**Who it is for**
- People who learn to fly at home or in a sports hall, seeing through the aircraft's own camera. It is a small camera quadcopter, 65 mm across the motor diagonal.
- The buyer is a brand selling online. Broken parts after a parcel trip or a first crash come back as returns.

**Volume**
- 20,000 a year.

**Size and mass**
- No more than 100 mm square over everything.
- 20 g without its battery.

**Flight**
- Thrust at least twice the flying weight.
- 3 minutes of mixed flying on one charge.
- Control and picture across a 30 m hall.

**Must work with**
- A one-cell 300 mAh, 3.8 V lithium battery of about 8 g with a GNB27 plug. Pack shapes vary.
- The pilot's 2.4 GHz radio and 5.8 GHz analogue goggles, at no more than 25 mW of video power.
- A USB Micro-B cable for setup. The standard's largest plug body, 10.6 x 8.5 mm, must go in with the aircraft assembled.

**Knocks**
- Flying flat into a wall must not bring the propellers into contact with it.
- It falls from 1 m onto carpet and flies on.
- Used indoors at 5 to 40 °C, also in damp air.

**Care at home**
- A propeller is the only part the buyer should expect to replace, with a small hand tool.

**The maker**
- A maker of miniature motors and flight electronics.
- It has no machine for balancing rotors and does not work carbon fibre.

**Design reasoning**

**What 30 grams has to survive**

The brief allows 20 g plus an 8 g battery. My parts come out nearer 22 g, so I size for 30 g, or 0.29 N.

Twice that weight is 0.59 N of thrust, 0.15 N per rotor. A fall from 1 m arrives at 4.4 m/s. If carpet, tumbling and flexing stop it in 20 mm, the shock is 4.4² / (2 x 0.02), about 50 g. The whole aircraft then presses with 15 N, possibly on one motor mount. That load, not flight, sizes the motor arms.

**A clover round four rotors**

The 65 mm diagonal puts neighbouring shafts 46 mm apart. One round hoop outside 31 mm propellers would have a radius of 32.5 + 15.5 + 2.7 clearance + 2 rim, so it would be 105 mm across and break the 100 mm limit. Four closed rings would fit, but at a 19 mm radius they total 478 mm of rim. A clover that follows only the outer sides and dips in at four waists takes about 390 mm and spans 86 mm.

The rim reaches 43 mm from the centre line and the blades 38.5 mm, so a flat wall meets the rim first.

**A stiff cross inside a moulded frame**

The motors could sit on arms moulded with the guard. An arm 2.7 wide and 1.6 thick has a section modulus of 1.15 mm³, and its full-width root is 12.5 mm from the motor. In PC-ABS at 50 MPa it holds 50 x 1.15 / 12.5 = 4.6 N. It would need 1.8 times the thickness, and would then weigh about an eighth more than glass laminate.

So a separate X plate of 1.6 mm FR4 carries the motors. At 15 N its arm root sees 163 MPa, under half of what such laminate usually bears in bending. It is drilled and routed like a circuit board, with the arms along warp and weft. Four windows leave a 1.7 mm cross and save about 1.7 g.

Guard, eight struts, four motor pads and canopy are one PC-ABS moulding, which 20,000 a year justifies. It opens in two halves without slides. The pads lie under the plate and the canopy over it, so the plate goes in turned off square and is then rotated home. The arm ends reach 36.0 mm from the centre; the strut roots rise above the pads only outside 36.2 mm.

**One board, turned 45 degrees**

All electronics but the camera's sit on one board 1 mm thick. With its corners on the motor diagonals, it would reach 19 mm out, under propeller discs that begin 17 mm from the centre. Turned, it reaches only 15 mm along the diagonals, and its corners lie at nose, tail and sides. Four silicone grommets there keep motor vibration from the gyro. Each centre screw passes through plate and grommet and cuts 2.8 mm of thread in a canopy boss.

**Four direct-drive rotors**

Brushes would wear, and the brief allows only propellers as wear parts. I use outer-rotor brushless motors with an 8 mm stator, nine teeth and twelve magnets, and no gears.

- Need: 0.15 N through a 31 mm disc takes 1.4 W ideally, or 3.4 W if so small a propeller is 40% efficient. Even at only 40,000 rpm that is 0.8 mN m.
- Supply: at 19,000 rpm/V the motor gives 0.5 mN m/A, so 1.2 mN m at a lasting 2.4 A and 2 mN m at a 4 A peak. Design speed with the propeller is 55,000 rpm.
- Propeller size: if 31 mm blades use the lasting 1.2 mN m at that speed, similar 35 mm blades need (35/31)⁵ = 1.8 times as much, 2.2 mN m, which is beyond the peak.

Diagonal rotors turn the same way, so the torque difference between the pairs steers yaw.

**Bearings in a 3 mm tube**

Ball bearings 3 mm across need a tube of about 4 mm with 0.5 mm walls. The stator's yoke is only 4.1 mm across, so almost no steel would remain. Flanged bronze bushes with a 2 mm body fit a 3 mm tube. The shaft's surface runs at π x 1 mm x 917 rev/s = 2.9 m/s. Thrust lifts the rotor, and a brass collar below carries it through a hardened washer.

**Running true without balancing**

A rotor weighs about 1.3 g. If its mass lies 0.01 mm off the axis, it pulls sideways with 0.43 N at 55,000 rpm, more than its lift. With no balancing machine, accuracy has to come from the pieces. The bell cap's spigot and shaft bore are turned in one chucking, and a comb on the cap spaces the magnets. The steel ring is pressed over the spigot. What offset the tolerances leave is still to be worked out, and the vibration tested.

**Making the small parts**

Base, cap and ring are turned, the first two in aluminium 6061-T6 and the ring in free-cutting steel. Shafts are cut from 420 stainless wire, hardened and ground. At 800,000 a year the stator sheets repay a progressive die, which asks for one flat outline. They are listed as M270-35A, which is a 0.35 mm grade, so the order names NO20, a 0.2 mm grade. Propellers are moulded in PA6, which fills blades 0.7 mm thick, and reamed for the shaft.

**Battery, leads and antennas**

Pack shapes vary, so two silicone bands round the plate hold the battery by stretch. Two 20 AWG leads carry up to 16 A from the bought plug, which is rated at 20 A. Each motor's three leads run along its arm through a sleeve and a cable tie to the board. The bought camera looks 25 degrees upward and has a three-pin plug and a loop of wire. The 5.8 GHz antenna leans back out of a slot that pinches its sleeve; a quarter-wave wire serves the receiver.

**Putting it together, and getting back in**

1. Build stators and bells, drop each bell through its bushes and press the collar on.
2. Solder all leads to the board.
3. Clip the camera into the canopy, plug it in, raise the board from below and lead the antenna out into its slot.
4. Turn the banded plate in, drive the centre screws, then two M1.4 screws per motor.
5. Tie the leads and press the propellers on, each shaft backed through its pad's 2.2 mm hole.

The motor screws go in dry with a nylon patch, because thread adhesive can craze PC-ABS. Motor leads have no connectors, which saves mass, but a motor change means opening the frame and soldering.

**Check against the brief**

- 65 mm motor diagonal: met.
- 100 mm square: met; 86 mm over the rim, 88 mm with the loose battery plug as it lies, about 92 mm with it pulled straight out sideways.
- 20 g without battery: missed; estimated at 22 g. Struts and arms must still grow, so I ask the buyer: may it weigh 22 g plus what they add?
- Thrust twice the weight: motor torque suffices; thrust to be tested.
- 3 minutes: to be tested. It allows an average of 0.3 Ah / 0.05 h = 6 A, against 9.6 A lasting for four motors.
- 30 m of control and picture: to be tested.
- Battery and USB: both connectors match. Within the outline of the largest USB plug body, the canopy rises to 11.6 mm above the plate's underside. A 5.5 mm socket would end 1.7 mm below that and stop the plug short, so the upright socket is 9.3 mm high. From the board's top at 4.4 mm its mouth reaches 4.4 + 9.3 = 13.7 mm, 2.1 mm above the canopy. The board can sink only 1.8 mm before it meets the plate, so the mouth stays above the canopy however hard the plug's push squeezes the grommets. Sideways, the canopy's wall, 8.26 mm out at the mouth's height, leaves the plug body only 12.7 - 8.5 / 2 - 8.26 = 0.19 mm, so the socket's position tolerance must be settled. Full insertion is to be tested, as is the bands' hold on different packs.
- Radio and goggles: the bands match, and the maker sets video to no more than 25 mW before packing; both to be tested.
- Flat wall: to be tested. The rim leads the blades by 4.6 mm, but touches them if it bends inward by about 2 mm.
- 1 m fall onto carpet: missed if it lands on one rim corner. Two struts, each 1.1 wide and 1.8 deep at the root, hold about 50 x 1.2 / 13 = 4.6 N downward, not 15 N. With no help from the waists, the plate's arm would see 15 x 32 / 1.15 = 417 MPa, which may break it: such laminate need bear only 415 MPa lengthwise and 345 crosswise. Before release, struts and arms must be strengthened until they survive drop tests on a corner. Other landings are to be tested. The two strut roots need a section modulus of 15 x 13 / 50 = 3.9 mm³ against their 1.2. Still to be worked out is how struts and arms can grow that much and yet let the plate turn in and the blades pass. Heavier struts and arms would add to a mass already over.
- Parcel trip: to be tested, once packing that keeps loads off rim and antenna is designed.
- 5 to 40 °C and damp: propeller grip, and rust on the motors' bare steel, to be tested.
- Only propellers wear: bush life to be tested.
- Propeller change at home: to be tested. The hub must be levered off the bell through a 0.25 mm gap, because a straight pull loads the small collar. The lever, and a pin to back the shaft while a new propeller is pressed on, aren't designed yet.

Other weak spots: the rotor's 0.1 mm end play depends on the base's length and on how deep the shaft is pressed. The base's ±0.05 mm alone can take half of it, so the whole chain must be added up. The steel ring's press fit may stretch it to yield: 0.03 / 9.5 x 205,000 = 647 MPa if the cap doesn't give, against roughly 400. A smaller interference has to be worked out, and its grip tested. The battery plug is the only isolator. A short could set the cell alight, so a 20 A chip fuse sits under the board beside the red lead's joint. That it carries the 16 A of full throttle and opens on the cell's short-circuit current is to be proved by test. It can't help against a short in the plug or leads ahead of it. That hazard stays open: I ask the buyer whether the packs can have their own protection. The model still shows the weaker struts and arms.

design.py (build123d, millimetres) builds the pieces and their assembly, and ends with product, the parts list, where each made piece names the folder of its shop programs. Its other words: bodies: what moves as one, the first standing still; joins: how the copies of a body hold; joints: a tree, each at 0 in the pose drawn; cables: drawn only; order: each copy with the way it comes from, and how far; show: about six seconds of the product at work; in_place: wound, tied or threaded where it sits; yearly: how many are made in a year; spec: the ratings, loads, sizes and flows of such a product; turn: leaves its place by turning; drives: what moves each axis; balances: it walks, flies, swims or balances; tolerances: datums, sizes and fits that matter, by piece. Part 1 of 2:

FILE: design.py
"""Pieces are placed in the flying frame: origin in the middle of the plate's underside, z up, nose toward -y
the aircraft's left toward +x."""
from functools import cache
from itertools import accumulate
from math import atan2, cos, degrees, hypot, radians, sin, sqrt, tan

from build123d import *


# Layout
MOTOR_R = 32.5                      # half the motor diagonal
MOTOR_XY = MOTOR_R / sqrt(2)
POST_R = 17.75                      # the four centre screws, at nose, tail and sides
MOTOR_SCREW_PITCH = 6.6             # two M1.4 screws, square to the arm
SCREW_D, SCREW_PITCH, SCREW_CLEAR = 1.4, 0.3, 1.5
SCREW_HEAD_D, SCREW_HEAD_H = 2.4, 0.9
MOTOR_SCREW_L, CENTRE_SCREW_L = 5, 8      # 1.3 diameters in the base, 2 in the boss
# name, direction of the arm, sense of rotation from above (1: anticlockwise), angle of the blades at rest
ROTORS = [("rear left", 45, 1, 7), ("rear right", 135, -1, 25), ("front right", 225, 1, 62), ("front left", 315, -1, 82)]

# X plate
PLATE_T = 1.6
WEAVE = 45                          # the plate is cut turned by this, so that warp and weft run along the arms
ARM_W, ARM_PAD_R, EAR_R = 2.7, 3.5, 1.8
PILOT_D = 2.7                       # takes the flange of the motor's lower bush
CROSS_W = 1.7
BAND_X, BAND_SEAT_Y, SEAT_FLAT, HOOK_X, HOOK_Y = 6.9, 16, 3, 2.6, 16.9
# a quarter of the outline from the side corner to the arm, and from the arm to the nose: x, y, corner radius
PLATE_FLANK = [(17, 3.1, 4), (12.9, 11, 3)]
PLATE_BROW = [(10.7, 12.6, 2.05), (BAND_X + HOOK_X, HOOK_Y, 0.25), (BAND_X + SEAT_FLAT / 2, BAND_SEAT_Y, 1),
              (BAND_X - SEAT_FLAT / 2, BAND_SEAT_Y, 1), (BAND_X - HOOK_X, HOOK_Y, 0.6), (2.7, 16.8, 1.6)]
PLATE_SIDE_TIP, PLATE_NOSE_TIP = (20.3, 0, 1.8), (0, 20.8, 1.75)
SIDE_WINDOW = (16.2, 4), (11.2, 1.5)       # reach and corner radius: at the tip, and along the cross
END_WINDOW = (16.9, 7.5), (9.9, 1.2)       # the corners lie under the bands
CROSS_FILLET = 2

# Frame: guard rim, from a waist to the diagonal: outer top edge x, y, z; width in plan; height
RIM = [(22.4, 0, 8.2, 1.7, 4.3), (23.9, 3.1, 8.4, 2.3, 4.3), (28, 5.4, 9.3, 2.7, 3.8), (36, 9.6, 11.4, 2.8, 3),
       (41.6, 16.2, 12.5, 2.6, 2.4), (43.1, 24, 12.7, 2.3, 1.9), (41.5, 31.3, 12.6, 2.1, 1.6), (37.3, 37.3, 12.5, 2, 1.6)]
RIM_FLAT, RIM_LAND = 1, 0.5
# Frame: motor pads and struts
PAD_T, PAD_R, PAD_HOLE_D, PAD_BOSS_H = 1.3, 3.2, 2.2, 0.25
STRUT_HUB = 1.6                     # the struts radiate from a point this far outside the motor's axis
STRUT_SPLAY, STRUT_W, STRUT_WEB_R, STRUT_ROOT_R, STRUT_EDGE_R, STRUT_DRAFT = 41, 1.15, 4, 0.9, 0.25, 0.6
STRUT_FLARE = [(15, 0.5), (16.2, 0.8), (16.9, 1.3), (18.2, 0.5)]      # where a strut meets the rim: reach, half width
STRUT_TOP = [(5.6, 0.5), (8, 1.1), (11, 3.2), (14, 6.7), (17, 11.4)]      # 1.8 deep at the root, tapering to the rim
STRUT_RISE = (3.7, 5.2)             # from the motor's axis: the root rises outside the circle that the plate's arms are turned in on
STRUT_UNDER = [(5.6, -PAD_T), (8.5, -0.55), (11.9, 1.9), (15.1, 6), (18.5, 12)]
EJECTOR_X, EJECTOR_D, EJECTOR_DEPTH = (2.3, -2.15), 1.8, 0.05
# Frame: canopy
WALL = 1
FOOT_Z = 4.2                        # lower edge of the skirt
HULL = [(FOOT_Z, 10.1, 21), (24, 6.9, 15.3)]       # z, half width, half length
CROWN = [(-23, 5.2), (-19.5, 9.2), (-15.2, 13.4), (-9, 18.8), (-3, 21.6), (3, 22.3), (9, 20), (14, 15.3), (19.4, 9.4), (23, 5.2)]
WING_SPAN, WING_TIP_R, WING_LEAN, WING_END_Y = 22.6, 5, 16, 16.5
WING_TOP = [(-23, 6.9), (0, 14), (23, 6.9)]
SHOULDER_BLEND, NECK_BLEND = 2.5, 1.2      # where the wings flow into the hull, and the necks into both
NECK = [(15, 5.2, 4.4), (17.3, 4.75, 4.4), (19.2, 4.1, 4.1), (20.9, 3.8, 3.7), (22.5, 4.3, 3.7), (24.2, 5.4, 3.9)]   # radius, half width, height
NECK_END = [(FOOT_Z - 1, 31, 9.9), (9, 26.3, 4.3)]  # the cone that ends a neck inside the rim: z, centre, radius
NECK_ROOM_R = 20.5
DOME = [(-16.2, 2.6, 9, 10.9), (-15.1, 3.7, 10.5, 13.7), (-13, 4.9, 12.6, 17.4), (-10.2, 5.9, 15, 21), (-7, 6.5, 17, 23.6),
        (-3.5, 6.9, 18.4, 24.6), (-0.5, 6.7, 19, 24.3), (2, 5.6, 18.8, 22.7), (3.8, 3.6, 18, 20.4)]     # y, half width, centre z, top z
ARCH_HALF, ARCH_TOP = 9.4, 8.4      # the openings over the arms
WINDOW = [(8.35, 9.8, 0.7), (14.4, 4.4, 2.5), (15.5, 0, 12)]
HATCH = [(3.1, 2, 0.3), (3.1, 8.2, 5), (0.85, 12, 1.5), (0.85, 13.9, 0.8)]       # its narrow end pinches the antenna's sleeve
TAB_W, TAB_END = 4.2, 6.6
# The tab's hook lies square behind the camera's board, and its 0.2 undercut strips off the core
TAB_CATCH, TAB_PLAY, TAB_LEAD_IN = 0.55, 0.03, 0.15
BOSS_D, BOSS_PILOT_D, BOSS_PILOT_DEPTH = 3.2, 1.2, 3.3
# The camera's barrel lies in a cradle, which the cavity forms through the lens opening, and under the dome's lip, which the core forms
CRADLE_T, CRADLE_END_Y = 1.1, -7.9
OPENING_HALF, OPENING_END_Y, OPENING_R, OPENING_FLAT, OPENING_DRAFT = 4.2, -7.3, 1, 0.8, 3
# Four ribs stop the camera's board and keep its holder from turning; the long pair is notched for the board's lower edge, which rests on the notch's ledge
RIB_X, RIB_W, RIB_T, RIB_DRAFT, RIB_UP = 5.15, 2.8, 1.2, 1, 2
LEDGE_W, LEDGE_H = 0.25, 1          # as wide as strips off the core

# Camera
CAMERA_TILT, LENS_Y, LENS_Z = 25, -10.8, 20.5
BEZEL_D, BEZEL_L, LENS_GLASS_D, BARREL_D, BARREL_L, LENS_HOLE_D = 7, 1.4, 3.2, 7.8, 8.5, 7.85
HOLDER_W, HOLDER_R, CAMERA_L, CAMERA_BOARD_W, CAMERA_BOARD_T, CAMERA_BOARD_R = 9.6, 2, 15, 13, 0.8, (1, 4.5)
CAMERA_SOCKET, CAMERA_PLUG, CAMERA_PIN_PITCH = (5, 4.3, 2.9), (4, 5, 2), 1      # JST SH, 3 pins, on the camera's back: wide, long, high
CAMERA_SOCKET_UP, CAMERA_PLUG_OUT = -1, 1.8      # the mouth faces down

# Board and grommets
BOARD_Z, BOARD_T, BOARD_SPAN = 3.4, 1, 21.3
BOARD_ROOM, BOARD_ROOM_LEAN = 0.25, 30      # the skirt is bevelled inside where the board's edge comes close
BOARD_NOTCH_LEFT = [(16.2, 5.1), (9.6, 5.1), (9.6, 11.7)]
BOARD_NOTCH_RIGHT = [(-9.6, 11.7), (-9.6, 7.6), (-12, 5.2), (-16.1, 5.2)]
GROMMET_D, GROMMET_NECK_D, GROMMET_MOUTH, GROMMET_TOP_T = 4.2, 2.8, 2.2, 0.8
USB_X, USB_LEG_Y, USB_H, USB_SHEET = -12.7, 3.7, 9.3, 0.25      # the mouth stays above the canopy even if the board sinks to the plate
USB_MOUTH, USB_BEVEL, USB_TONGUE, USB_DEPTH, USB_PINS, USB_PITCH = (6.9, 1.85), 0.75, (5, 0.6), 3.5, 5, 0.65      # USB Micro-B
USB_TONGUE_X, USB_TAIL, USB_CONTACT, USB_RELIEF_H = 0.35, 2.4, (0.25, 0.15), 0.6      # the tails come out under an arch in the shell
FUSE_AT, FUSE = (-12.6, -1.9), (3.2, 1.6, 0.8)      # under the board, beside the red lead's hole
BOARD_TOP = BOARD_Z + BOARD_T
BOSS_Z = BOARD_TOP + GROMMET_TOP_T

BASE_T, BASE_D, BASE_EAR_R = 2, 5, 1.4
SEAT_D, STATOR_Z, TUBE_D, TUBE_TOP, LEAD_IN = 3.8, 3.4, 3, 5.95, 0.1
SHAFT_D, SHAFT_L, SHAFT_Z, SHAFT_CHAMFER, SHAFT_END_D = 1, 13, -1.1, 0.15, 0.8
GROOVE_Z, GROOVE_W, GROOVE_DEPTH = 10.6, 1.2, 0.04      # a shallow ring on the shaft that the propeller's hub settles into
BUSH_D, BUSH_L, BUSH_FLANGE_D, BUSH_FLANGE_T, BUSH_PLAY, BUSH_PRESS = 2, 1.8, 2.6, 0.3, 0.03, 0.02      # s7 in H7
WASHER_D, WASHER_T, END_PLAY, COLLAR_D, COLLAR_L = 2, 0.1, 0.05, 1.8, 0.5      # a washer, and this play, at each bush
SHOULDER_Z = -BUSH_FLANGE_T - END_PLAY - WASHER_T       # the collar is pressed home against the shaft's shoulder
CAP_BORE, COLLAR_BORE, PROP_BORE = 0.985, 0.785, 0.97
STATOR_D, YOKE_D, TEETH, TOOTH_W, SHOE_T, SLOT_MOUTH, STATOR_BORE = 8, 4.1, 9, 0.7, 0.45, 0.7, 3.04
SHEET_T, SHEETS, NOTCH_D = 0.2, 10, 0.5      # the notch lines the teeth up on the keyed mandrel that the sheets are bonded on
STACK_H, COAT_T = SHEETS * SHEET_T, 0.08
COIL_IN, COIL_OUT, COIL_RIDGES, COIL_BUILD, COIL_END = 2.2, 3.35, 4, (0.38, 0.8), 0.45
BELL_D, RING_BORE, RING_Z, RING_L = 10.5, 9.5, 3.1, 3.8
POLES, MAGNET_T, MAGNET_ARC, MAGNET_L = 12, 0.5, 26, 2.6
MAGNET_Z = STATOR_Z + (STACK_H - MAGNET_L) / 2          # level with the stack, so that they pull neither up nor down
CAP_Z = TUBE_TOP + BUSH_FLANGE_T + END_PLAY + WASHER_T  # the cap's ceiling, 0.4 over the coils
CAP_T, CAP_CHAMFER, CAP_BOSS_D, CAP_BOSS_H = 1.35, 0.4, 3.4, 0.25
# The shop has no balancing machine: the bell runs true by a pressed spigot, turned with the bore, and a comb that spaces the magnets
CAP_SPIGOT_D, CAP_RECESS_D, COMB_H, COMB_ARC = RING_BORE + 0.03, 8.7, 0.4, 3.4
CAP_SHOULDER, CAP_SKIRT = RING_Z + RING_L - CAP_Z, CAP_Z - MAGNET_Z - MAGNET_L      # above and below the ceiling
CAP_WINDOWS, CAP_WINDOW_R, CAP_WINDOW_W, CAP_WINDOW_ARC = 3, 3.3, 2, 44
PROP_Z = CAP_Z + CAP_T + CAP_BOSS_H

# Propeller, 31 mm: radius, half chord, height of the chord's middle, rise from trailing to leading edge, camber, depth
BLADES, HUB_D, HUB_H, HUB_DRAFT, HUB_EDGE = 4, 5.7, 3.9, 1, 0.4
BLADE = [(2, 1.15, 2, 2.2, 0.1, 1.1), (4.5, 1.85, 2, 2.7, 0.2, 0.95), (7.3, 2.5, 2, 2.85, 0.3, 0.85),
         (10.5, 2.65, 2.25, 2.4, 0.3, 0.8), (13, 2.35, 2.5, 1.8, 0.22, 0.75), (15.4, 1.8, 2.75, 1.15, 0.12, 0.7)]
BLADE_EDGE = 0.5

# Soft goods and leads
BAND_W, BAND_T = 4.7, 0.6
TIE_R, TIE_W, TIE_T, TIE_HEAD, TIE_HEAD_H = 22.2, 1.8, 0.7, 3.3, 2.3
MOTOR_WIRE_D, SLEEVE_R, SLEEVE_L, SLEEVE_T = 0.8, 24, 4.2, 0.25
ANTENNA_LEAN, ANTENNA_Y, COAX_D = 20, 8.6, 1.13
ANTENNA = [(2, 17.8), (3.2, 32.8), (1.9, 38.3)]       # diameter, and length from the board to the end of each step
CUFF_D, CUFF = 2.8, (6, 10)         # a second layer of tube under the canopy takes a pull off the plug: from and to
UFL_AT, UFL_BASE, UFL_D, UFL_H = (-4.9, -0.9), (2.6, 2.6, 0.35), 2, 1.25      # U.FL socket
UFL_PLUG_D, UFL_MATED_H, UFL_TAIL, UFL_COAX_Z = 2.6, 2.5, 3.2, 1.7
WHIP_D, WHIP_L, RECEIVER_WIRE_D, CAMERA_WIRE_D = 0.45, 12.5, 0.3, 0.8
LEAD_D, LEAD_CORE_D, LEAD_Z, LEAD_STRIPPED = 2, 1.1, 2.7, 2.7
RED_LEAD, BLACK_LEAD = [(-19.3, -6.8), (-23, -9.9), (-26.5, -12.5)], [(-18.6, -11.2), (-22.5, -13.6), (-26, -15.6)]
PLUG_AT, PLUG_HEADING = (-35.4, -18.2, LEAD_Z), 203
PLUG_L, PLUG_W, PLUG_T, PLUG_FLANGE_W, PLUG_FLANGE_L, PLUG_WALL = 8.8, 7, 3.8, 9, 1.1, 0.6
PLUG_BEVEL, PLUG_KEY = 1.3, 0.9     # two long edges are bevelled, outside and in the mouth, so that the cell goes in one way only
PIN_D, PIN_PITCH, PIN_TAIL, PIN_PRESS = 1.2, 2.7, 3, 0.04      # GNB27
PLUG_SLEEVE_L = 6.5

BOTTOM = (Align.CENTER, Align.CENTER, Align.MIN)


def rounded(corners):
    """A polygon of (x, y, corner radius)."""
    with BuildSketch() as outline:
        Polygon(*[c[:2] for c in corners], align=None)
        for x, y, r in corners:
            if r:
                fillet(outline.vertices().sort_by_distance((x, y, 0))[0], r)
    face = outline.face()
    return face if face.normal_at().Z > 0 else -face


def both_sides(half):
    """Corners on the +x side, followed by their mirror images."""
    return half + [(-x, y, r) for x, y, r in reversed(half) if x]


def inset_line(points, by):
    """The points of an arch, moved inward square to it."""
    out = []
    for k, (u, v) in enumerate(points):
        (a, b), (c, d) = points[max(k - 1, 0)], points[min(k + 1, len(points) - 1)]
        run = hypot(c - a, d - b)
        out.append((u + by * (d - b) / run, v - by * (c - a) / run))
    return out


def under(points):
    """The area under a smooth arch."""
    with BuildSketch() as area:
        with BuildLine():
            Spline(*points)
            Polyline(points[-1], (points[-1][0], 0), (points[0][0], 0), points[0])
        make_face()
    return area.face()


# ---------------------------------------------------------------- frame

@cache
def rim_stations():
    """Stations all round the guard: the outer top edge, the way inward, width, height and the run along the rim."""
    quarter = RIM + [(y, x, *rest) for x, y, *rest in RIM[-2:0:-1]]
    rows = [(Vector(x, y, z).rotate(Axis.Z, 90 * k), w, h) for k in range(4) for x, y, z, w, h in quarter]
    run = [0, *accumulate((rows[(k + 1) % len(rows)][0] - row[0]).length for k, row in enumerate(rows))]
    edge = Edge.make_spline([row[0] for row in rows], periodic=True, parameters=run)
    ways = [edge.tangent_at(row[0]) for row in rows]
    return [(p, Vector(-t.Y, t.X).normalized(), w, h) for (p, w, h), t in zip(rows, ways)], run


def rim_rail(inward, down):
    """A closed curve along the rim; inward and down are functions of its width and height."""
    rows, run = rim_stations()
    return Edge.make_spline([p + n * inward(w) - Vector(0, 0, down(h)) for p, n, w, h in rows], periodic=True, parameters=run)


def ring_through(rails):
    """The ring whose section has a corner on each of these closed curves."""
    ring = Solid(Shell([Face.make_surface_from_curves(a, b) for a, b in zip(rails, rails[1:] + rails[:1])]))
    return ring.fix() if ring.volume < 0 else ring


def guard_rim():
    """A band that leans outward, with a flat on top and underneath and a land at each edge."""
    return ring_through([rim_rail(lambda w: 0, lambda h: 0), rim_rail(lambda w: RIM_FLAT, lambda h: 0),
                         rim_rail(lambda w: w, lambda h: h - RIM_LAND), rim_rail(lambda w: w, lambda h: h),
                         rim_rail(lambda w: w - RIM_FLAT, lambda h: h), rim_rail(lambda w: 0, lambda h: RIM_LAND)])


def strut_basket():
    """One motor pad with its two struts, about the motor's axis; +x points away from the aircraft."""
    ears = [(0, s * MOTOR_SCREW_PITCH / 2) for s in (1, -1)]
    reach = STRUT_UNDER[-1][0] + 1
    with BuildPart() as basket:
        with BuildSketch(Plane.XY.offset(-2 * PAD_T)) as plan:
            Circle(PAD_R)
            with Locations(*ears):
                Circle(EAR_R)
            with Locations((STRUT_HUB, 0)):
                for s in (1, -1):
                    Rectangle(reach, STRUT_W, rotation=s * STRUT_SPLAY, align=(Align.MIN, Align.CENTER))
                    Polygon(*[(r, -w) for r, w in STRUT_FLARE], *STRUT_FLARE[::-1], rotation=s * STRUT_SPLAY, align=None)
                web = STRUT_W / 2 / sin(radians(STRUT_SPLAY))
                span = STRUT_WEB_R / sin(radians(STRUT_SPLAY))
                touch = (web + span - STRUT_WEB_R * sin(radians(STRUT_SPLAY)), STRUT_WEB_R * cos(radians(STRUT_SPLAY)))
                Polygon((0, 0), (touch[0], -touch[1]), touch, align=None)
            with Locations((STRUT_HUB + web + span, 0)):
                Circle(STRUT_WEB_R, mode=Mode.SUBTRACT)
            fillet([v for v in plan.vertices() if 2 < v.X < PAD_R and abs(v.Y) < PAD_R], STRUT_ROOT_R)
        extrude(amount=RIM[-1][2] + 2 * PAD_T, taper=STRUT_DRAFT)
        with BuildSketch(Plane.XZ.shift_origin((STRUT_HUB, 0, 0))):
            with BuildLine():
                Polyline(STRUT_TOP[0], (0, STRUT_TOP[0][1]), (0, -PAD_T), STRUT_UNDER[0])
                Spline(*STRUT_TOP, tangents=((1, 0), (0.5, 0.87)))
                Spline(*STRUT_UNDER, tangents=((1, 0), (0.5, 0.87)))
                Line(STRUT_TOP[-1], STRUT_UNDER[-1])
            make_face()
        revolve(axis=Axis((STRUT_HUB, 0, 0), (0, 0, 1)), mode=Mode.INTERSECT)
        fillet([e for e in basket.faces().sort_by(Axis.Z)[0].edges() if e.center().X < STRUT_UNDER[0][0]], STRUT_EDGE_R)
        with Locations((-MOTOR_R, 0)):
            Cone(*(MOTOR_R + r for r in STRUT_RISE), STRUT_TOP[0][1] + 0.1, align=BOTTOM, rotation=(0, 0, 180), mode=Mode.SUBTRACT)
        with BuildSketch(Plane.XY.offset(-PAD_T)):
            with Locations(*ears):
                Circle(EAR_R - STRUT_EDGE_R - 0.05)
        extrude(amount=-PAD_BOSS_H, taper=20)
        with Locations(*[(x, 0, -PAD_T) for x in EJECTOR_X]):
            Cylinder(EJECTOR_D / 2, 2 * EJECTOR_DEPTH, mode=Mode.SUBTRACT)
        Cylinder(PAD_HOLE_D / 2, 4 * PAD_T, mode=Mode.SUBTRACT)
        with Locations(*ears):
            Cylinder(SCREW_CLEAR / 2, 4 * PAD_T, mode=Mode.SUBTRACT)
    return basket.part


def hull(inset):
    """The long body of the canopy under its arched crown."""
    with BuildPart() as body:
        (z0, a0, b0), (z1, a1, b1) = HULL
        for z in (z0 - 1, z1):
            f = (z - z0) / (z1 - z0)
            with BuildSketch(Plane.XY.offset(z)):
                Ellipse(a0 + (a1 - a0) * f - 1.02 * inset, b0 + (b1 - b0) * f - 1.05 * inset)
        loft()
        extrude(Plane.YZ * under(inset_line(CROWN, inset)), amount=a0 + 2, both=True, mode=Mode.INTERSECT)
        if inset:      # the wall keeps its thickness beside the windows
            with BuildSketch(Plane.XY.offset(z0 - 1)):
                Rectangle(2 * (WINDOW[0][0] - inset) + 0.1, 3 * b0)
            extrude(amount=z1, taper=RIB_DRAFT, mode=Mode.INTERSECT)
    return body.part


def wing(inset):
    """The low diamond that carries the canopy out to the side waists."""
    grow = tan(radians(WING_LEAN)) - inset / cos(radians(WING_LEAN))
    span, end = WING_SPAN + grow * sqrt(2), WING_END_Y + grow
    with BuildPart() as body:
        plan = rounded(both_sides([(span - end, -end, 0), (span, 0, WING_TIP_R + grow), (span - end, end, 0)]))
        extrude(Plane.XY.offset(FOOT_Z - 1) * plan, amount=WING_TOP[1][1] - FOOT_Z + 1.5, taper=WING_LEAN)
        extrude(Plane.XZ * under(inset_line(WING_TOP, inset)), amount=span, both=True, mode=Mode.INTERSECT)
    return body.part


def dome(inset):
    """The blister over the camera."""
    tops = inset_line([(y, top) for y, _, _, top in DOME], inset)
    with BuildPart() as body:
        for (_, half, centre, _), (y, top) in zip(DOME, tops):
            with BuildSketch(Plane.XZ.offset(-y)):
                with Locations((0, centre - inset)):
                    Ellipse(top - centre + inset, half - 1.05 * inset, rotation=-90)
        loft()
    return body.part


def neck(inset):
    """The saddle from the canopy to the rim's waist on +x."""
    with BuildPart() as body:
        for r, half, high in NECK:
            with BuildSketch(Plane.YZ.offset(r)):
                with Locations((0, FOOT_Z)):
                    Ellipse(high - inset, half - inset, rotation=-90)
        loft()
        for z, centre, radius in NECK_END:
            with BuildSketch(Plane.XY.offset(z)):
                with Locations((centre, 0)):
                    Circle(radius)
        loft(mode=Mode.SUBTRACT)
        if inset:
            split(bisect_by=Plane.YZ.offset(NECK_ROOM_R + (WALL - inset) * 1.4), keep=Keep.BOTTOM)
    return body.part


@cache
def canopy(inset):
    """The canopy as a solid: its skin, or with an inset the room under it."""
    with BuildPart() as body:
        add(hull(inset))
        add(wing(inset))
        if not inset:
            fillet([e for e in body.edges(Select.NEW) if e.center().Z > FOOT_Z], SHOULDER_BLEND)
        add(dome(inset))
        saddle = neck(inset)
        with PolarLocations(0, 4):
            add(saddle)
        if not inset:
            fillet([e for e in body.edges(Select.NEW) if e.center().Z > FOOT_Z], NECK_BLEND)
    return body.part


def arch_profile(lift=0):
    """The opening in the skirt over each arm."""
    with BuildSketch() as arch:
        with BuildLine():
            foot = [(s * ARCH_HALF, FOOT_Z + lift - 0.2) for s in (-1, 1)]
            Spline(foot[0], (0, ARCH_TOP + lift), foot[1], tangents=((1, 1.5), (1, -1.5)))
            Polyline(foot[1], (ARCH_HALF, 0), (-ARCH_HALF, 0), foot[0])
        make_face()
    return arch.face()


# the middle of the lens's front; z looks out of the lens, y is the camera's up
CAMERA = Plane((0, LENS_Y, LENS_Z), x_dir=(1, 0, 0), z_dir=(0, -cos(radians(CAMERA_TILT)), sin(radians(CAMERA_TILT))))


def side_view(up, back):
    """y and z of a place on the camera."""
    p = CAMERA.from_local_coords((0, up, -back))
    return p.Y, p.Z


def over_opening():
    """The room above and below the lens opening, in which the cavity's steel comes down."""
    with BuildPart() as room:
        for rise in (-BARREL_D, BARREL_D):
            grow = rise * tan(radians(OPENING_DRAFT))
            with BuildSketch(Plane.XY.offset(LENS_Z + rise)):
                with Locations((0, OPENING_END_Y + grow)):
                    RectangleRounded(2 * (OPENING_HALF + grow), BARREL_L, OPENING_R + grow, align=(Align.CENTER, Align.MAX))
        loft()
    return room.part


def lens_opening():
    """The trough in the dome: its floor is the lower half of the barrel's seat, with a flat at each side."""
    with BuildPart() as opening:
        with BuildSketch(CAMERA.offset(BARREL_L)):
            Circle(LENS_HOLE_D / 2)
            with Locations((0, -OPENING_FLAT)):
                Rectangle(2 * BARREL_D, BARREL_D, align=(Align.CENTER, Align.MIN))
        extrude(amount=-2 * BARREL_L)
        add(over_opening(), mode=Mode.INTERSECT)
    return opening.part


def cradle():
    """The sling of plastic under the camera's barrel: it hangs from the dome on both sides of the opening."""
    with BuildPart() as sling:
        with BuildSketch(CAMERA.offset(2 * WALL)):
            with Locations((0, BARREL_D / 2)):
                SlotCenterToCenter(BARREL_D, LENS_HOLE_D + 2 * CRADLE_T, rotation=90)
        extrude(amount=-BARREL_L - 2 * WALL)
        split(bisect_by=Plane((0, CRADLE_END_Y, LENS_Z), z_dir=(0, -1, tan(radians(RIB_DRAFT)))))
    return sling.part


@cache
def canopy_shell():
    """The canopy with its openings, screw bosses and the camera's seat."""
    with BuildPart() as fittings:
        # screw bosses
        with BuildSketch(Plane.XY.offset(BOSS_Z)):
            with PolarLocations(POST_R, 4):
                Circle(BOSS_D / 2)
        extrude(amount=6, taper=-1)
        # the cradle that carries the camera, the ribs and ledges that its board rests on, and the hook under the tab that holds it against them
        add(cradle())
        face, edge = CAMERA_L - CAMERA_BOARD_T, -CAMERA_BOARD_W / 2
        notch = [side_view(edge, face + LEDGE_W), side_view(edge, face), side_view(edge + LEDGE_W / tan(radians(CAMERA_TILT)), face)]
        stop = [side_view(RIB_UP, face), side_view(RIB_UP + RIB_T / sin(radians(CAMERA_TILT)), face)]
        (y0, z0), y1, top, lean = notch[0], stop[0][0], HULL[1][0], 0.15
        long_rib = [(y0 - RIB_T, z0 - LEDGE_H), (y0, z0 - LEDGE_H), *notch, (y0 + lean, top), (y0 - RIB_T - lean, top)]
        short_rib = [*stop, (y1 + RIB_T + lean, top), (y1 - lean, top)]
        for s in (1, -1):
            with BuildSketch(Plane.YZ.offset(s * RIB_X).rotated((0, -s * RIB_DRAFT, 0))):
                Polygon(*long_rib, align=None)
                Polygon(*short_rib, align=None)
            extrude(amount=RIB_W, dir=(s, 0, 0))
        heel, tip = (side_view(CAMERA_BOARD_W / 2 - down, CAMERA_L + TAB_PLAY) for down in (0, TAB_CATCH))
        with BuildSketch(Plane.YZ):
            Polygon((heel[0], heel[1] + 3), heel, tip, (TAB_END, tip[1] + TAB_LEAD_IN), (TAB_END, heel[1] + 3), align=None)
        extrude(amount=TAB_W / 2 - 0.6, both=True)
        add(canopy(WALL / 2), mode=Mode.INTERSECT)

    with BuildPart() as shell:
        add(canopy(0))
        add(canopy(WALL), mode=Mode.SUBTRACT)
        split(bisect_by=Plane.XY.offset(FOOT_Z))
        for angle in (45, -45):
            extrude(Plane.YZ.rotated((0, 0, angle)) * arch_profile(), amount=WING_SPAN, both=True, mode=Mode.SUBTRACT)
        with BuildSketch(Plane.XY.offset(FOOT_Z)):
            side = BOARD_SPAN * sqrt(2) + 2 * (BOARD_ROOM + (BOARD_TOP - FOOT_Z) * tan(radians(BOARD_ROOM_LEAN)))
            Rectangle(side, side, rotation=45)
            Circle(NECK_ROOM_R - BOARD_ROOM, mode=Mode.INTERSECT)
        extrude(amount=2, taper=BOARD_ROOM_LEAN, mode=Mode.SUBTRACT)
        add(fittings.part)
        # side windows, and the hatch behind the dome with the tab left standing in it
        with BuildSketch(Plane.XY.offset(ARCH_TOP)):
            window = rounded(WINDOW + [(x, -y, r) for x, y, r in WINDOW[-2::-1]])
            with PolarLocations(0, 2):
                add(window)
        extrude(amount=10, taper=-RIB_DRAFT, mode=Mode.SUBTRACT)
        with BuildSketch(Plane.XY.offset(12)):
            add(rounded(both_sides(HATCH)))
            add(rounded(both_sides([(TAB_W / 2, 0, 0), (TAB_W / 2, TAB_END, 1.7)])), mode=Mode.SUBTRACT)
        extrude(amount=14, mode=Mode.SUBTRACT)
        add(lens_opening(), mode=Mode.SUBTRACT)
        with BuildSketch(CAMERA):
            Circle(LENS_HOLE_D / 2)
        extrude(amount=-BARREL_L, mode=Mode.SUBTRACT)
        with Locations((0, 0, BOSS_Z)), PolarLocations(POST_R, 4):
            Cylinder(BOSS_PILOT_D / 2, BOSS_PILOT_DEPTH, align=BOTTOM, mode=Mode.SUBTRACT)
    return shell.part


def make_frame():
    """Guard, struts, motor pads and canopy in one moulding."""
    with BuildPart() as frame:
        add(canopy_shell())
        add(guard_rim())
        basket = strut_basket()
        with PolarLocations(MOTOR_R, 4, start_angle=45):
            add(basket)
    return frame.part


# ---------------------------------------------------------------- plate and board

def plate_outline():
    """Four arms with motor pads on a diamond, with seats for the bands fore and aft."""
    side = ARM_W / sqrt(2)
    (fx, _, fr), (bx, _, br) = PLATE_FLANK[-1], PLATE_BROW[0]
    arm = [(fx, fx - side, fr), (MOTOR_XY + side / 2, MOTOR_XY - side / 2, 0), (MOTOR_XY - side / 2, MOTOR_XY + side / 2, 0), (bx, bx + side, br)]
    quarter = PLATE_FLANK[:-1] + arm + PLATE_BROW[1:]
    half = [(x, -y, r) for x, y, r in quarter[::-1]] + [PLATE_SIDE_TIP] + quarter
    nose, tail = PLATE_NOSE_TIP, (0, -PLATE_NOSE_TIP[1], PLATE_NOSE_TIP[2])
    with BuildSketch() as outline:
        add(rounded(both_sides([tail] + half + [nose])))
        with PolarLocations(MOTOR_R, 4, start_angle=45):
            Circle(ARM_PAD_R)
            with Locations((0, MOTOR_SCREW_PITCH / 2), (0, -MOTOR_SCREW_PITCH / 2)):
                Circle(EAR_R)
        fillet([v for v in outline.vertices() if abs(hypot(abs(v.X) - MOTOR_XY, abs(v.Y) - MOTOR_XY) - ARM_PAD_R) < 0.01], 1)
    return outline.face()


def plate_windows():
    """Four windows that leave a cross in the middle."""
    tip = CROSS_W / sqrt(2)
    (sx, sr), (cx, cr) = SIDE_WINDOW
    (ey, er), (dx, dr) = END_WINDOW
    side = rounded([(tip, 0, CROSS_FILLET), (cx, tip - cx, cr), (sx, 0, sr), (cx, cx - tip, cr)])
    end = rounded([(0, tip, CROSS_FILLET), (dx, dx + tip, dr), (0, ey, er), (-dx, dx + tip, dr)])
    return [window.rotate(Axis.Z, angle) for window in (side, end) for angle in (0, 180)]


def motor_places():
    return [Rot(0, 0, angle) * Pos(MOTOR_R, 0, 0) for _, angle, _, _ in ROTORS]


POSTS = [(POST_R, 0), (0, POST_R), (-POST_R, 0), (0, -POST_R)]
MOTOR_SCREWS = [(place * Pos(0, s * MOTOR_SCREW_PITCH / 2)).position for place in motor_places() for s in (1, -1)]


PANEL = Rot(0, 0, WEAVE)


def make_x_plate():
    """As it lies in the sheet, with its arms along x and y."""
    with BuildPart() as plate:
        with BuildSketch(PANEL):
            add(plate_outline())
            add(plate_windows(), mode=Mode.SUBTRACT)
        extrude(amount=PLATE_T)
        with Locations(PANEL), Locations(*POSTS, *MOTOR_SCREWS):
            Hole(SCREW_CLEAR / 2)
        with Locations(PANEL), Locations(*motor_places()):
            Hole(PILOT_D / 2)
    return plate.part


def board_outline():
    """A diamond with an open seat for a grommet in each corner, and notches that the rear motors' wires rise through."""
    cut = POST_R + 1.5
    horn = BOARD_SPAN - cut
    corners = [(cut, -horn), (cut, horn), *BOARD_NOTCH_LEFT, (horn, cut), (-horn, cut), *BOARD_NOTCH_RIGHT,
               (-cut, horn), (-cut, -horn), (-horn, -cut), (horn, -cut)]
    with BuildSketch() as outline:
        add(rounded([(x, y, 1 if max(abs(x), abs(y)) < cut else 0) for x, y in corners]))
        with PolarLocations(POST_R, 4):
            Circle(GROMMET_NECK_D / 2, mode=Mode.SUBTRACT)
            Rectangle(GROMMET_D, GROMMET_MOUTH, align=(Align.MIN, Align.CENTER), mode=Mode.SUBTRACT)
    return outline.face()


# Plated holes and pads for the leads: the battery's plus and minus, and three holes beside each motor's transistors
BATTERY_HOLE_D, MOTOR_HOLE_D, USB_HOLE_D = 1.5, 0.8, 0.8
BATTERY_HOLES = [(-14.9, -4), (-11.9, -6.9)]
DRIVER_Y, MOTOR_HOLE_X, MOTOR_HOLE_PITCH = {"rear": 9.7, "front": -9.3}, {"left": 6.7, "right": -6.7}, 3
MOTOR_HOLES = {f"{end} {side}": [(x, y + k * MOTOR_HOLE_PITCH) for k in (1, 0, -1)] for end, y in DRIVER_Y.items() for side, x in MOTOR_HOLE_X.items()}
CAMERA_PADS = {"+5V": (14.2, -4.4), "GND": (14.2, -3), "CAMERA": (14.2, -1.6)}
RECEIVER_HOLE, RECEIVER_HOLE_D = (12.7, -0.3), 0.5
USB_HOLES = [(USB_X, s * USB_LEG_Y) for s in (1, -1)]


def make_flight_board():
    with BuildPart() as board:
        extrude(board_outline(), amount=BOARD_T)
        with Locations(*BATTERY_HOLES):
            Hole(BATTERY_HOLE_D / 2)
        with Locations(*[hole for holes in MOTOR_HOLES.values() for hole in holes]):
            Hole(MOTOR_HOLE_D / 2)
        with Locations(*USB_HOLES):
            Hole(USB_HOLE_D / 2)
        with Locations(RECEIVER_HOLE):
            Hole(RECEIVER_HOLE_D / 2)
    return board.part


# ---------------------------------------------------------------- motor

def base_outline():
    with BuildSketch() as outline:
        Circle(BASE_D / 2)
        SlotCenterToCenter(MOTOR_SCREW_PITCH, 2 * BASE_EAR_R, rotation=90)
        fillet([v for v in outline.vertices() if abs(hypot(v.X, v.Y) - BASE_D / 2) < 0.01 and abs(v.Y) > 1], 1.6)
    return outline.face()


def make_motor_base():
    """A flange with two tapped ears, the stator's seat and the tube for the bushes."""
    with BuildPart() as base:
        extrude(base_outline(), amount=BASE_T)
        Cylinder(SEAT_D / 2, STATOR_Z, align=BOTTOM)
        Cylinder(TUBE_D / 2, TUBE_TOP, align=BOTTOM)
        chamfer(base.edges().sort_by(Axis.Z)[-1], 0.15)
        Hole(BUSH_D / 2)
        chamfer(base.edges(Select.LAST).filter_by(GeomType.CIRCLE), LEAD_IN)
        with Locations((0, MOTOR_SCREW_PITCH / 2), (0, -MOTOR_SCREW_PITCH / 2)):
            Hole(SCREW_D / 2)
    return base.part


def stator_slot():
    """The slot between the teeth at 0 and at one pitch: corners from the rim round to the rim, with their radii."""
    pitch = 360 / TEETH
    shoe = STATOR_D / 2 - SHOE_T
    root = Vector(sqrt((YOKE_D / 2) ** 2 - (TOOTH_W / 2) ** 2), TOOTH_W / 2).rotate(Axis.Z, -pitch / 2)
    heel = Vector(shoe - 0.05, TOOTH_W / 2).rotate(Axis.Z, -pitch / 2)
    flank = [(STATOR_D / 2 + 0.3, -SLOT_MOUTH / 2, 0.18), (shoe + 0.05, -SLOT_MOUTH / 2, 0.18), (heel.X, heel.Y, 0.18), (root.X, root.Y, 0.18)]
    corners = flank + [(x, -y, r) for x, y, r in flank[::-1]]
    return [(*tuple(Vector(x, y).rotate(Axis.Z, pitch / 2))[:2], r) for x, y, r in corners]


def make_stator_lamination():
    with BuildPart() as lamination:
        with BuildSketch():
            Circle(STATOR_D / 2)
            Circle(STATOR_BORE / 2, mode=Mode.SUBTRACT)
            with Locations((STATOR_BORE / 2, 0)):
                Circle(NOTCH_D / 2, mode=Mode.SUBTRACT)
            slot = rounded(stator_slot())
            with PolarLocations(0, TEETH):
                add(slot, mode=Mode.SUBTRACT)
        extrude(amount=SHEET_T)
    return lamination.part


def make_slot_insulation():
    """The epoxy coat on the stack: it lines the slots and covers both ends, and leaves bore, seat and pole faces bare."""
    slot = rounded(stator_slot())
    with BuildPart() as coat:
        with BuildSketch(Plane.XY.offset(-COAT_T)):
            Circle(STATOR_D / 2 - COAT_T)
            Circle(SEAT_D / 2 + COAT_T / 2, mode=Mode.SUBTRACT)
            lined = Face(slot.outer_wire().offset_2d(-COAT_T))
            with PolarLocations(0, TEETH):
                add(lined, mode=Mode.SUBTRACT)
        extrude(amount=STACK_H + 2 * COAT_T)
        with BuildSketch():
            Circle(STATOR_D / 2)
            with PolarLocations(0, TEETH):
                add(slot, mode=Mode.SUBTRACT)
        extrude(amount=STACK_H, mode=Mode.SUBTRACT)
    return coat.part


def make_winding():
    """Nine coils of enamelled wire, one on each coated tooth, and the ring of wire that links them underneath."""
    step = (COIL_OUT - COIL_IN) / COIL_RIDGES
    with BuildPart() as coil:
        for k in range(2 * COIL_RIDGES + 1):
            build = COIL_BUILD[0] + (COIL_BUILD[1] - COIL_BUILD[0]) * k / (2 * COIL_RIDGES) - 0.08 * (k % 2 == 0)
            with BuildSketch(Plane.YZ.offset(COIL_IN + k * step / 2)):
                with Locations((0, STACK_H / 2)):
                    SlotOverall(STACK_H + COIL_END + build, TOOTH_W + 2 * build, rotation=90)
        loft(ruled=True)
        with Locations((0, 0, STACK_H / 2)):
            Box(STATOR_D, TOOTH_W + 2 * COAT_T, STACK_H + 2 * COAT_T, mode=Mode.SUBTRACT)
    with BuildPart() as winding:
        with PolarLocations(0, TEETH):
            add(coil.part)
        with BuildSketch(Plane.XY.offset(-0.2)):
            Circle(COIL_IN + 0.36)
            Circle(COIL_IN + 0.08, mode=Mode.SUBTRACT)
        extrude(amount=-0.35)
    return winding.part


def make_rotor_ring():
    with BuildPart() as ring:
        Cylinder(BELL_D / 2, RING_L, align=BOTTOM)
        Hole(RING_BORE / 2)
        chamfer(ring.edges(Select.LAST).sort_by(Axis.Z)[-1], LEAD_IN)
    return ring.part


def make_magnet():
    with BuildPart() as magnet:
        with BuildSketch(Plane.XZ.rotated((0, 0, -MAGNET_ARC / 2))):
            with Locations((RING_BORE / 2 - 0.02, 0)):
                Rectangle(MAGNET_T, MAGNET_L, align=(Align.MAX, Align.MIN))
        revolve(axis=Axis.Z, revolution_arc=MAGNET_ARC)
    return magnet.part


def make_bell_cap():
    """Three spokes between hub and rim; the ceiling is at z = 0. Its skirt is pressed into the rotor ring, and ends in a tooth between each two magnets."""
    bore, spigot, tip = CAP_BORE / 2, CAP_SPIGOT_D / 2, -CAP_SKIRT - COMB_H
    with BuildPart() as cap:
        with BuildSketch(Plane.XZ):
            Polygon((bore, LEAD_IN), (bore + LEAD_IN, 0), (CAP_RECESS_D / 2, 0), (CAP_RECESS_D / 2, tip), (spigot - LEAD_IN, tip), (spigot, -CAP_SKIRT),
                    (spigot, CAP_SHOULDER), (BELL_D / 2, CAP_SHOULDER), (BELL_D / 2, CAP_T - CAP_CHAMFER), (BELL_D / 2 - CAP_CHAMFER, CAP_T),
                    (CAP_BOSS_D / 2, CAP_T), (CAP_BOSS_D / 2, CAP_T + CAP_BOSS_H), (bore, CAP_T + CAP_BOSS_H), align=None)
        revolve(axis=Axis.Z)
        with BuildSketch(Plane.XY.offset(tip)):
            half = BELL_D * tan(radians(360 / POLES - COMB_ARC) / 2)
            with PolarLocations(0, POLES):
                Polygon((1, half / BELL_D), (1, -half / BELL_D), (BELL_D, -half), (BELL_D, half), align=None)
        extrude(amount=COMB_H, mode=Mode.SUBTRACT)
        with BuildSketch():
            with PolarLocations(0, CAP_WINDOWS):
                SlotArc(Edge.make_circle(CAP_WINDOW_R, start_angle=-CAP_WINDOW_ARC / 2, end_angle=CAP_WINDOW_ARC / 2), CAP_WINDOW_W)
        extrude(amount=CAP_T, mode=Mode.SUBTRACT)
    return cap.part


def shaft_profile():
    """Radius and height along the shaft: the step for the collar, a chamfer at each end, and the ring with its sloping flanks."""
    r, end, c, flank, shoulder = SHAFT_D / 2, SHAFT_END_D / 2, SHAFT_CHAMFER, 2 * GROOVE_DEPTH, SHOULDER_Z - SHAFT_Z
    ring = [(r, GROOVE_Z), (r - GROOVE_DEPTH, GROOVE_Z + flank), (r - GROOVE_DEPTH, GROOVE_Z + GROOVE_W - flank), (r, GROOVE_Z + GROOVE_W)]
    return [(end - LEAD_IN, 0), (end, c), (end, shoulder), (r, shoulder), *ring, (r, SHAFT_L - c), (r - c, SHAFT_L)]


def make_motor_shaft():
    with BuildPart() as shaft:
        with BuildSketch(Plane.XZ):
            Polygon((0, 0), *shaft_profile(), (0, SHAFT_L), align=None)
        revolve(axis=Axis.Z)
    return shaft.part


def make_shaft_collar():
    with BuildPart() as collar:
        Cylinder(COLLAR_D / 2, COLLAR_L, align=BOTTOM)
        Hole(COLLAR_BORE / 2)
    return collar.part


def make_bush():
    """The flange's bearing face is at z = 0, the body above it."""
    with BuildPart() as bush:
        Cylinder((BUSH_D + BUSH_PRESS) / 2, BUSH_L, align=BOTTOM)
        chamfer(bush.edges().sort_by(Axis.Z)[-1], LEAD_IN)
        with Locations((0, 0, -BUSH_FLANGE_T)):
            Cylinder(BUSH_FLANGE_D / 2, BUSH_FLANGE_T, align=BOTTOM)
        Hole((SHAFT_D + BUSH_PLAY) / 2)
    return bush.part


def make_thrust_washer():
    with BuildPart() as washer:
        Cylinder(WASHER_D / 2, WASHER_T, align=BOTTOM)
        Hole(SHAFT_D / 2 + 0.03)
    return washer.part


# ---------------------------------------------------------------- propellers

def blade_line(row, hand, lift=0, edge=0):
    """Trailing edge, crown and leading edge of a blade's section, in the plane across the blade."""
    _, half, z, rise, camber, _ = row
    return [(-hand * half, z - rise / 2 + edge), (0, z + camber + lift), (hand * half, z + rise / 2 + edge)]


def propeller(bore):
    """It turns anticlockwise seen from above."""
    with BuildPart() as blade:
        for row in BLADE:
            top, below = blade_line(row, 1, row[5] / 2, BLADE_EDGE / 2), blade_line(row, 1, -row[5] / 2, -BLADE_EDGE / 2)
            with BuildSketch(Plane.YZ.offset(row[0])):
                with BuildLine():
                    Spline(*top)
                    Line(top[-1], below[-1])
                    Spline(*below[::-1])
                    Line(below[0], top[0])
                make_face()
        loft()
    with BuildPart() as prop:
        with BuildSketch():
            Circle(HUB_D / 2)
        extrude(amount=HUB_H, taper=HUB_DRAFT)
        fillet(prop.edges().sort_by(Axis.Z)[-1], HUB_EDGE)
        with PolarLocations(0, BLADES):
            add(blade.part)
        Hole(bore / 2)
    return prop.part


def make_propeller_ccw():
    return propeller(PROP_BORE)


def make_propeller_cw():
    with BuildPart() as prop:
        add(propeller(PROP_BORE))
        mirror(about=Plane.XZ, mode=Mode.REPLACE)
    return prop.part


# ---------------------------------------------------------------- bought parts

def screw(length):
    """M1.4 pan head with a cross recess: the bearing face at z = 0, the shank toward -z."""
    with BuildPart() as part:
        Cylinder(SCREW_HEAD_D / 2, SCREW_HEAD_H, align=BOTTOM)
        fillet(part.edges().sort_by(Axis.Z)[-1], 0.4)
        with Locations((0, 0, -length)):
            Cylinder(SCREW_D / 2, length, align=BOTTOM)
        for plane in (Plane.XZ, Plane.YZ):
            with BuildSketch(plane):
                Polygon((-0.8, SCREW_HEAD_H), (-0.3, 0.15), (0.3, 0.15), (0.8, SCREW_HEAD_H), align=None)
            extrude(amount=0.18, both=True, mode=Mode.SUBTRACT)
    return part.part


def make_motor_screw():
    return screw(MOTOR_SCREW_L)


def make_centre_screw():
    return screw(CENTRE_SCREW_L)


def make_grommet():
    """As the centre screw squeezes it, by an eighth."""
    low = BOARD_Z - PLATE_T
    with BuildPart() as grommet:
        Cylinder(GROMMET_D / 2, BOSS_Z - PLATE_T, align=BOTTOM)
        fillet(grommet.edges().filter_by(GeomType.CIRCLE), 0.45)
        with BuildSketch(Plane.XY.offset(low)):
            Circle(GROMMET_D / 2)
            Circle(GROMMET_NECK_D / 2, mode=Mode.SUBTRACT)
        extrude(amount=BOARD_T, mode=Mode.SUBTRACT)
        Hole(SCREW_CLEAR / 2)
    return grommet.part


def make_battery_band():
    """A flat loop, stretched by three tenths round the plate from seat to seat; its edges ride up the hooks."""
    def plan(grow):
        rise = (BAND_W - SEAT_FLAT) / 2 * (HOOK_Y - BAND_SEAT_Y) / (HOOK_X - SEAT_FLAT / 2)
        end = [(SEAT_FLAT / 2, BAND_SEAT_Y + grow, 1), (BAND_W / 2, BAND_SEAT_Y + grow + rise * (0.6 if grow else 1), 0)]
        return rounded(both_sides([(x, -y, r) for x, y, r in end] + end[::-1]))

    with BuildPart() as band:
        extrude(Pos(0, 0, -BAND_T) * plan(BAND_T), amount=PLATE_T + 2 * BAND_T)
        chamfer([e for e in band.edges() if abs(e.center().Y) > BAND_SEAT_Y and abs(e.center().Z - PLATE_T / 2) > PLATE_T / 2], 0.4)
        extrude(plan(0), amount=PLATE_T, mode=Mode.SUBTRACT)
    return band.part


def make_cable_tie():
    """Drawn tight round an arm, which runs along x, and its three wires; the tail is cut off."""
    high = PLATE_T + MOTOR_WIRE_D + 0.2
    with BuildPart() as tie:
        with BuildSketch(Plane.YZ):
            with Locations((0, high / 2)):
                RectangleRounded(ARM_W + 2 * TIE_T, high + 2 * TIE_T, TIE_T + 0.3)
        extrude(amount=TIE_W / 2, both=True)
        with Locations(Location((0, -1.1, high - 0.1), (25, 0, 0))):
            with Locations((0, 0, TIE_HEAD_H / 2)):
                head = Box(TIE_HEAD, TIE_HEAD, TIE_HEAD_H, mode=Mode.PRIVATE)
        add(head.fillet(0.5, head.edges()))
        with Locations(Location((0, -1.1, high - 0.1), (25, 0, 0))):
            with Locations((0, 0, TIE_HEAD_H)):
                Box(TIE_W + 0.1, TIE_W, 2.4, mode=Mode.SUBTRACT)
            with Locations((0, -0.4, TIE_HEAD_H - 0.7)):
                Box(TIE_W - 0.2, TIE_T, 1.8)
        Box(2 * TIE_HEAD, ARM_W, high, align=BOTTOM, mode=Mode.SUBTRACT)
    return tie.part


def make_lead_sleeve():
    """Shrink tube that gathers a motor's three unbroken, insulated leads and keeps them off the bell; it lies on the arm, along x."""
    with BuildPart() as sleeve:
        with BuildSketch(Plane.YZ):
            with Locations((0, MOTOR_WIRE_D / 2 + SLEEVE_T)):
                SlotOverall(3.4 * MOTOR_WIRE_D + 2 * SLEEVE_T, MOTOR_WIRE_D + 2 * SLEEVE_T)
                SlotOverall(3.4 * MOTOR_WIRE_D, MOTOR_WIRE_D, mode=Mode.SUBTRACT)
        extrude(amount=SLEEVE_L)
    return sleeve.part


CAMERA_MOUTH = Pos(0, CAMERA_SOCKET_UP, -CAMERA_L - CAMERA_SOCKET[2] / 2)

def make_camera():
    """Lens, holder, board and socket; the lens's front is at z = 0 and looks along +z."""
    with BuildPart() as camera:
        with BuildSketch():
            Circle(BEZEL_D / 2)
            with PolarLocations(BEZEL_D / 2, 4, start_angle=45):
                Rectangle(0.8, 1.4, mode=Mode.SUBTRACT)
        extrude(amount=-BEZEL_L)
        with BuildSketch(Plane.XY.offset(-BEZEL_L)):
            Circle(BARREL_D / 2)
        extrude(amount=BEZEL_L - BARREL_L)
        with BuildSketch(Plane.XY.offset(-BARREL_L)):
            RectangleRounded(HOLDER_W, HOLDER_W, HOLDER_R)
        extrude(amount=BARREL_L - CAMERA_L + CAMERA_BOARD_T)
        with BuildSketch(Plane.XY.offset(-CAMERA_L)):
            half = CAMERA_BOARD_W / 2
            add(rounded(both_sides([(half, -half, CAMERA_BOARD_R[0]), (half, half, CAMERA_BOARD_R[1])])))
        extrude(amount=CAMERA_BOARD_T)
        Cylinder(LENS_GLASS_D / 2, 1.2, mode=Mode.SUBTRACT)
        with Locations(CAMERA_MOUTH):
            Box(*CAMERA_SOCKET, align=(Align.CENTER, Align.MIN, Align.CENTER))
            with Locations((0, -CAMERA_PLUG_OUT)):
                Box(*CAMERA_PLUG, align=(Align.CENTER, Align.MIN, Align.CENTER), mode=Mode.SUBTRACT)
            with Locations((0, 0, -CAMERA_PLUG[2] / 2)):
                Box(CAMERA_PIN_PITCH, 2 * (CAMERA_PLUG[1] - CAMERA_PLUG_OUT), 0.5, mode=Mode.SUBTRACT)
    return camera.part


def make_camera_plug():
    """The housing on the camera's three wires, with its key; the socket's mouth is at y = 0."""
    wide, long, high = CAMERA_PLUG
    with BuildPart() as plug:
        with BuildSketch(Plane.XZ.offset(CAMERA_PLUG_OUT)):
            Rectangle(wide + PIN_PRESS, high + PIN_PRESS)
            with Locations((0, -high / 2)):
                Rectangle(CAMERA_PIN_PITCH - 0.1, 0.4)
        extrude(amount=-long)
        with BuildSketch(Plane.XZ.offset(CAMERA_PLUG_OUT)):
            with GridLocations(CAMERA_PIN_PITCH, 0, len(CAMERA_PADS), 1):
                Circle(CAMERA_WIRE_D / 2)
        extrude(amount=-CAMERA_PLUG_OUT, mode=Mode.SUBTRACT)
    return plug.part


def make_camera_lens():
    with BuildPart() as lens:
        with BuildSketch(Plane.XZ):
            with BuildLine():
                Polyline((0, 0.3), (0, -0.6), (LENS_GLASS_D / 2, -0.6), (LENS_GLASS_D / 2, -0.1))
                TangentArc((0, 0.3), (LENS_GLASS_D / 2, -0.1), tangent=(1, 0))
            make_face()
        revolve(axis=Axis.Z)
    return lens.part


def usb_section(grow):
    """The mouth of the Micro-B socket, which lies along y with its bevels toward -x."""
    long, wide = (size / 2 + grow for size in USB_MOUTH)
    half = [(wide, long, 0.3 + grow), (USB_BEVEL - wide, long, 0.3), (-wide, long - USB_BEVEL, 0.3)]
    return rounded(half + [(x, -y, r) for x, y, r in half[::-1]])


def make_usb_socket():
    """The shell stands upright on the board, on two legs, and arches over the contacts' tails."""
    with BuildPart() as shell:
        extrude(usb_section(USB_SHEET), amount=USB_H)
        with Locations((0, USB_LEG_Y, -BOARD_T - 0.1), (0, -USB_LEG_Y, -BOARD_T - 0.1)):
            Cylinder(USB_HOLE_D / 2 - 0.05, BOARD_T + 0.6, align=BOTTOM)
        extrude(usb_section(0), amount=USB_H, mode=Mode.SUBTRACT)
        Box(USB_TAIL, (USB_PINS + 1) * USB_PITCH, USB_RELIEF_H, align=(Align.MAX, Align.CENTER, Align.MIN), mode=Mode.SUBTRACT)
    return shell.part


USB_PIN_Y = [(k - USB_PINS // 2) * USB_PITCH for k in range(USB_PINS)]


def make_usb_contact():
    """A strip that lies in the tongue's face, and ends in a tail on the board."""
    wide, thick = USB_CONTACT
    face, top = USB_TONGUE_X - USB_TONGUE[1] / 2, USB_H - 1.2
    with BuildPart() as contact:
        with BuildSketch(Plane.XZ):
            Polygon((-USB_TAIL, 0), (face + thick, 0), (face + thick, top), (face, top), (face, thick), (-USB_TAIL, thick), align=None)
        extrude(amount=wide / 2, both=True)
    return contact.part


def make_usb_tongue():
    contact = make_usb_contact()
    with BuildPart() as tongue:
        extrude(usb_section(0), amount=USB_H - USB_DEPTH)
        with Locations((USB_TONGUE_X, 0)):
            Box(*USB_TONGUE[::-1], USB_H - 0.8, align=BOTTOM)
        with Locations(*[(0, y) for y in USB_PIN_Y]):
            add(contact, mode=Mode.SUBTRACT)
    return tongue.part


def make_fuse():
    """A chip fuse that hangs under the board; its soldered face is at z = 0."""
    with BuildPart() as fuse:
        Box(*FUSE, align=(Align.CENTER, Align.CENTER, Align.MAX))
    return fuse.part


def make_antenna_socket():
    with BuildPart() as socket:
        Box(*UFL_BASE, align=BOTTOM)
        Cylinder(UFL_D / 2, UFL_H, align=BOTTOM)
        chamfer(socket.edges().sort_by(Axis.Z)[-1], LEAD_IN)
    return socket.part


def make_antenna_plug():
    """The cap that grips the socket, and the ferrule that is crimped on the cable, toward +y."""
    with BuildPart() as plug:
        with Locations((0, 0, UFL_BASE[2])):
            Cylinder(UFL_PLUG_D / 2, UFL_MATED_H - UFL_BASE[2], align=BOTTOM)
        with BuildSketch(Plane.XZ):
            with Locations((0, UFL_COAX_Z)):
                Circle(UFL_MATED_H - UFL_COAX_Z - LEAD_IN)
        extrude(amount=-UFL_TAIL)
        Cylinder((UFL_D - PIN_PRESS) / 2, UFL_H, align=BOTTOM, mode=Mode.SUBTRACT)
    return plug.part


# z runs up the antenna, from where its line meets the board
ANTENNA_AXIS = Pos(0, ANTENNA_Y, BOARD_TOP) * Rot(-ANTENNA_LEAN, 0, 0)


def make_video_antenna():
    """The end of the coaxial cable, with the dipole's metal sleeve on it."""
    (_, l0), (d1, l1), (_, l2) = ANTENNA
    with BuildPart() as antenna:
        with Locations((0, 0, CUFF[0])):
            Cylinder(COAX_D / 2, l2 - CUFF[0], align=BOTTOM)
        with Locations((0, 0, l0 + 0.6)):
            Cylinder(d1 / 2 - SLEEVE_T, l1 - l0 - 1.7, align=BOTTOM)
    return antenna.part


def make_antenna_sleeve():
    """Shrink tube over cable and dipole, with its cuff."""
    (d0, l0), (d1, l1), (d2, l2) = ANTENNA
    core = make_video_antenna()
    with BuildPart() as sleeve:
        with BuildSketch(Plane.XZ):
            Polygon((0, CUFF[0]), (CUFF_D / 2, CUFF[0]), (CUFF_D / 2, CUFF[1]), (d0 / 2, CUFF[1]), (d0 / 2, l0 - 0.8), (d1 / 2, l0 + 0.3),
                    (d1 / 2, l1 - 0.8), (d2 / 2, l1 + 0.6), (d2 / 2, l2), (0, l2), align=None)
        revolve(axis=Axis.Z)
        add(core, mode=Mode.SUBTRACT)
    return sleeve.part


def make_antenna_whip():
    with BuildPart() as whip:
        Cylinder(WHIP_D / 2, WHIP_L, align=BOTTOM)
    return whip.part


def plug_section(wide, thick, bevel, r):
    """A rectangle with its two upper corners bevelled."""
    return rounded(both_sides([(wide / 2, -thick / 2, r), (wide / 2, thick / 2 - bevel, r), (wide / 2 - bevel, thick / 2, r)]))


def make_battery_plug():
    """GNB27 housing: the flange's back is at x = 0, the mouth toward +x."""
    with BuildPart() as plug:
        with BuildSketch(Plane.YZ):
            add(plug_section(PLUG_W, PLUG_T, PLUG_BEVEL, 0.4))
        extrude(amount=PLUG_L)
        with BuildSketch(Plane.YZ):
            add(plug_section(PLUG_FLANGE_W, PLUG_T, PLUG_BEVEL, 0.4))
        extrude(amount=PLUG_FLANGE_L)
        with BuildSketch(Plane.YZ.offset(PLUG_L)):
            add(plug_section(PLUG_W - 2 * PLUG_WALL, PLUG_T - 2 * PLUG_WALL, PLUG_KEY, 0.3))
        extrude(amount=3 - PLUG_L, mode=Mode.SUBTRACT)
        with BuildSketch(Plane.YZ):
            with GridLocations(PIN_PITCH, 0, 2, 1):
                Circle((PIN_D - PIN_PRESS) / 2)
        extrude(amount=PLUG_L, mode=Mode.SUBTRACT)
    return plug.part


def make_plug_pin():
    with BuildPart() as pin:
        with BuildSketch(Plane.YZ.offset(-PIN_TAIL)):
            Circle(PIN_D / 2)
        extrude(amount=PIN_TAIL + PLUG_L - 1.2)
        fillet(pin.edges().sort_by(Axis.X)[-1], 0.4)
    return pin.part


def make_plug_sleeve():
    """Shrink tube over a pin's tail and the end of its wire."""
    step = -PIN_TAIL - 0.4
    with BuildPart() as sleeve:
        with BuildSketch():
            Polygon((0, PIN_D / 2), (0, PIN_D / 2 + 0.35), (step + 0.3, PIN_D / 2 + 0.35), (step - 0.5, LEAD_D / 2 + 0.2), (-PLUG_SLEEVE_L, LEAD_D / 2 + 0.2),
                    (-PLUG_SLEEVE_L, LEAD_D / 2), (-PIN_TAIL - 0.9, LEAD_D / 2), (-PIN_TAIL, PIN_D / 2), align=None)
        revolve(axis=Axis.X)
    return sleeve.part


PLUG = Pos(PLUG_AT) * Rot(0, 0, PLUG_HEADING)
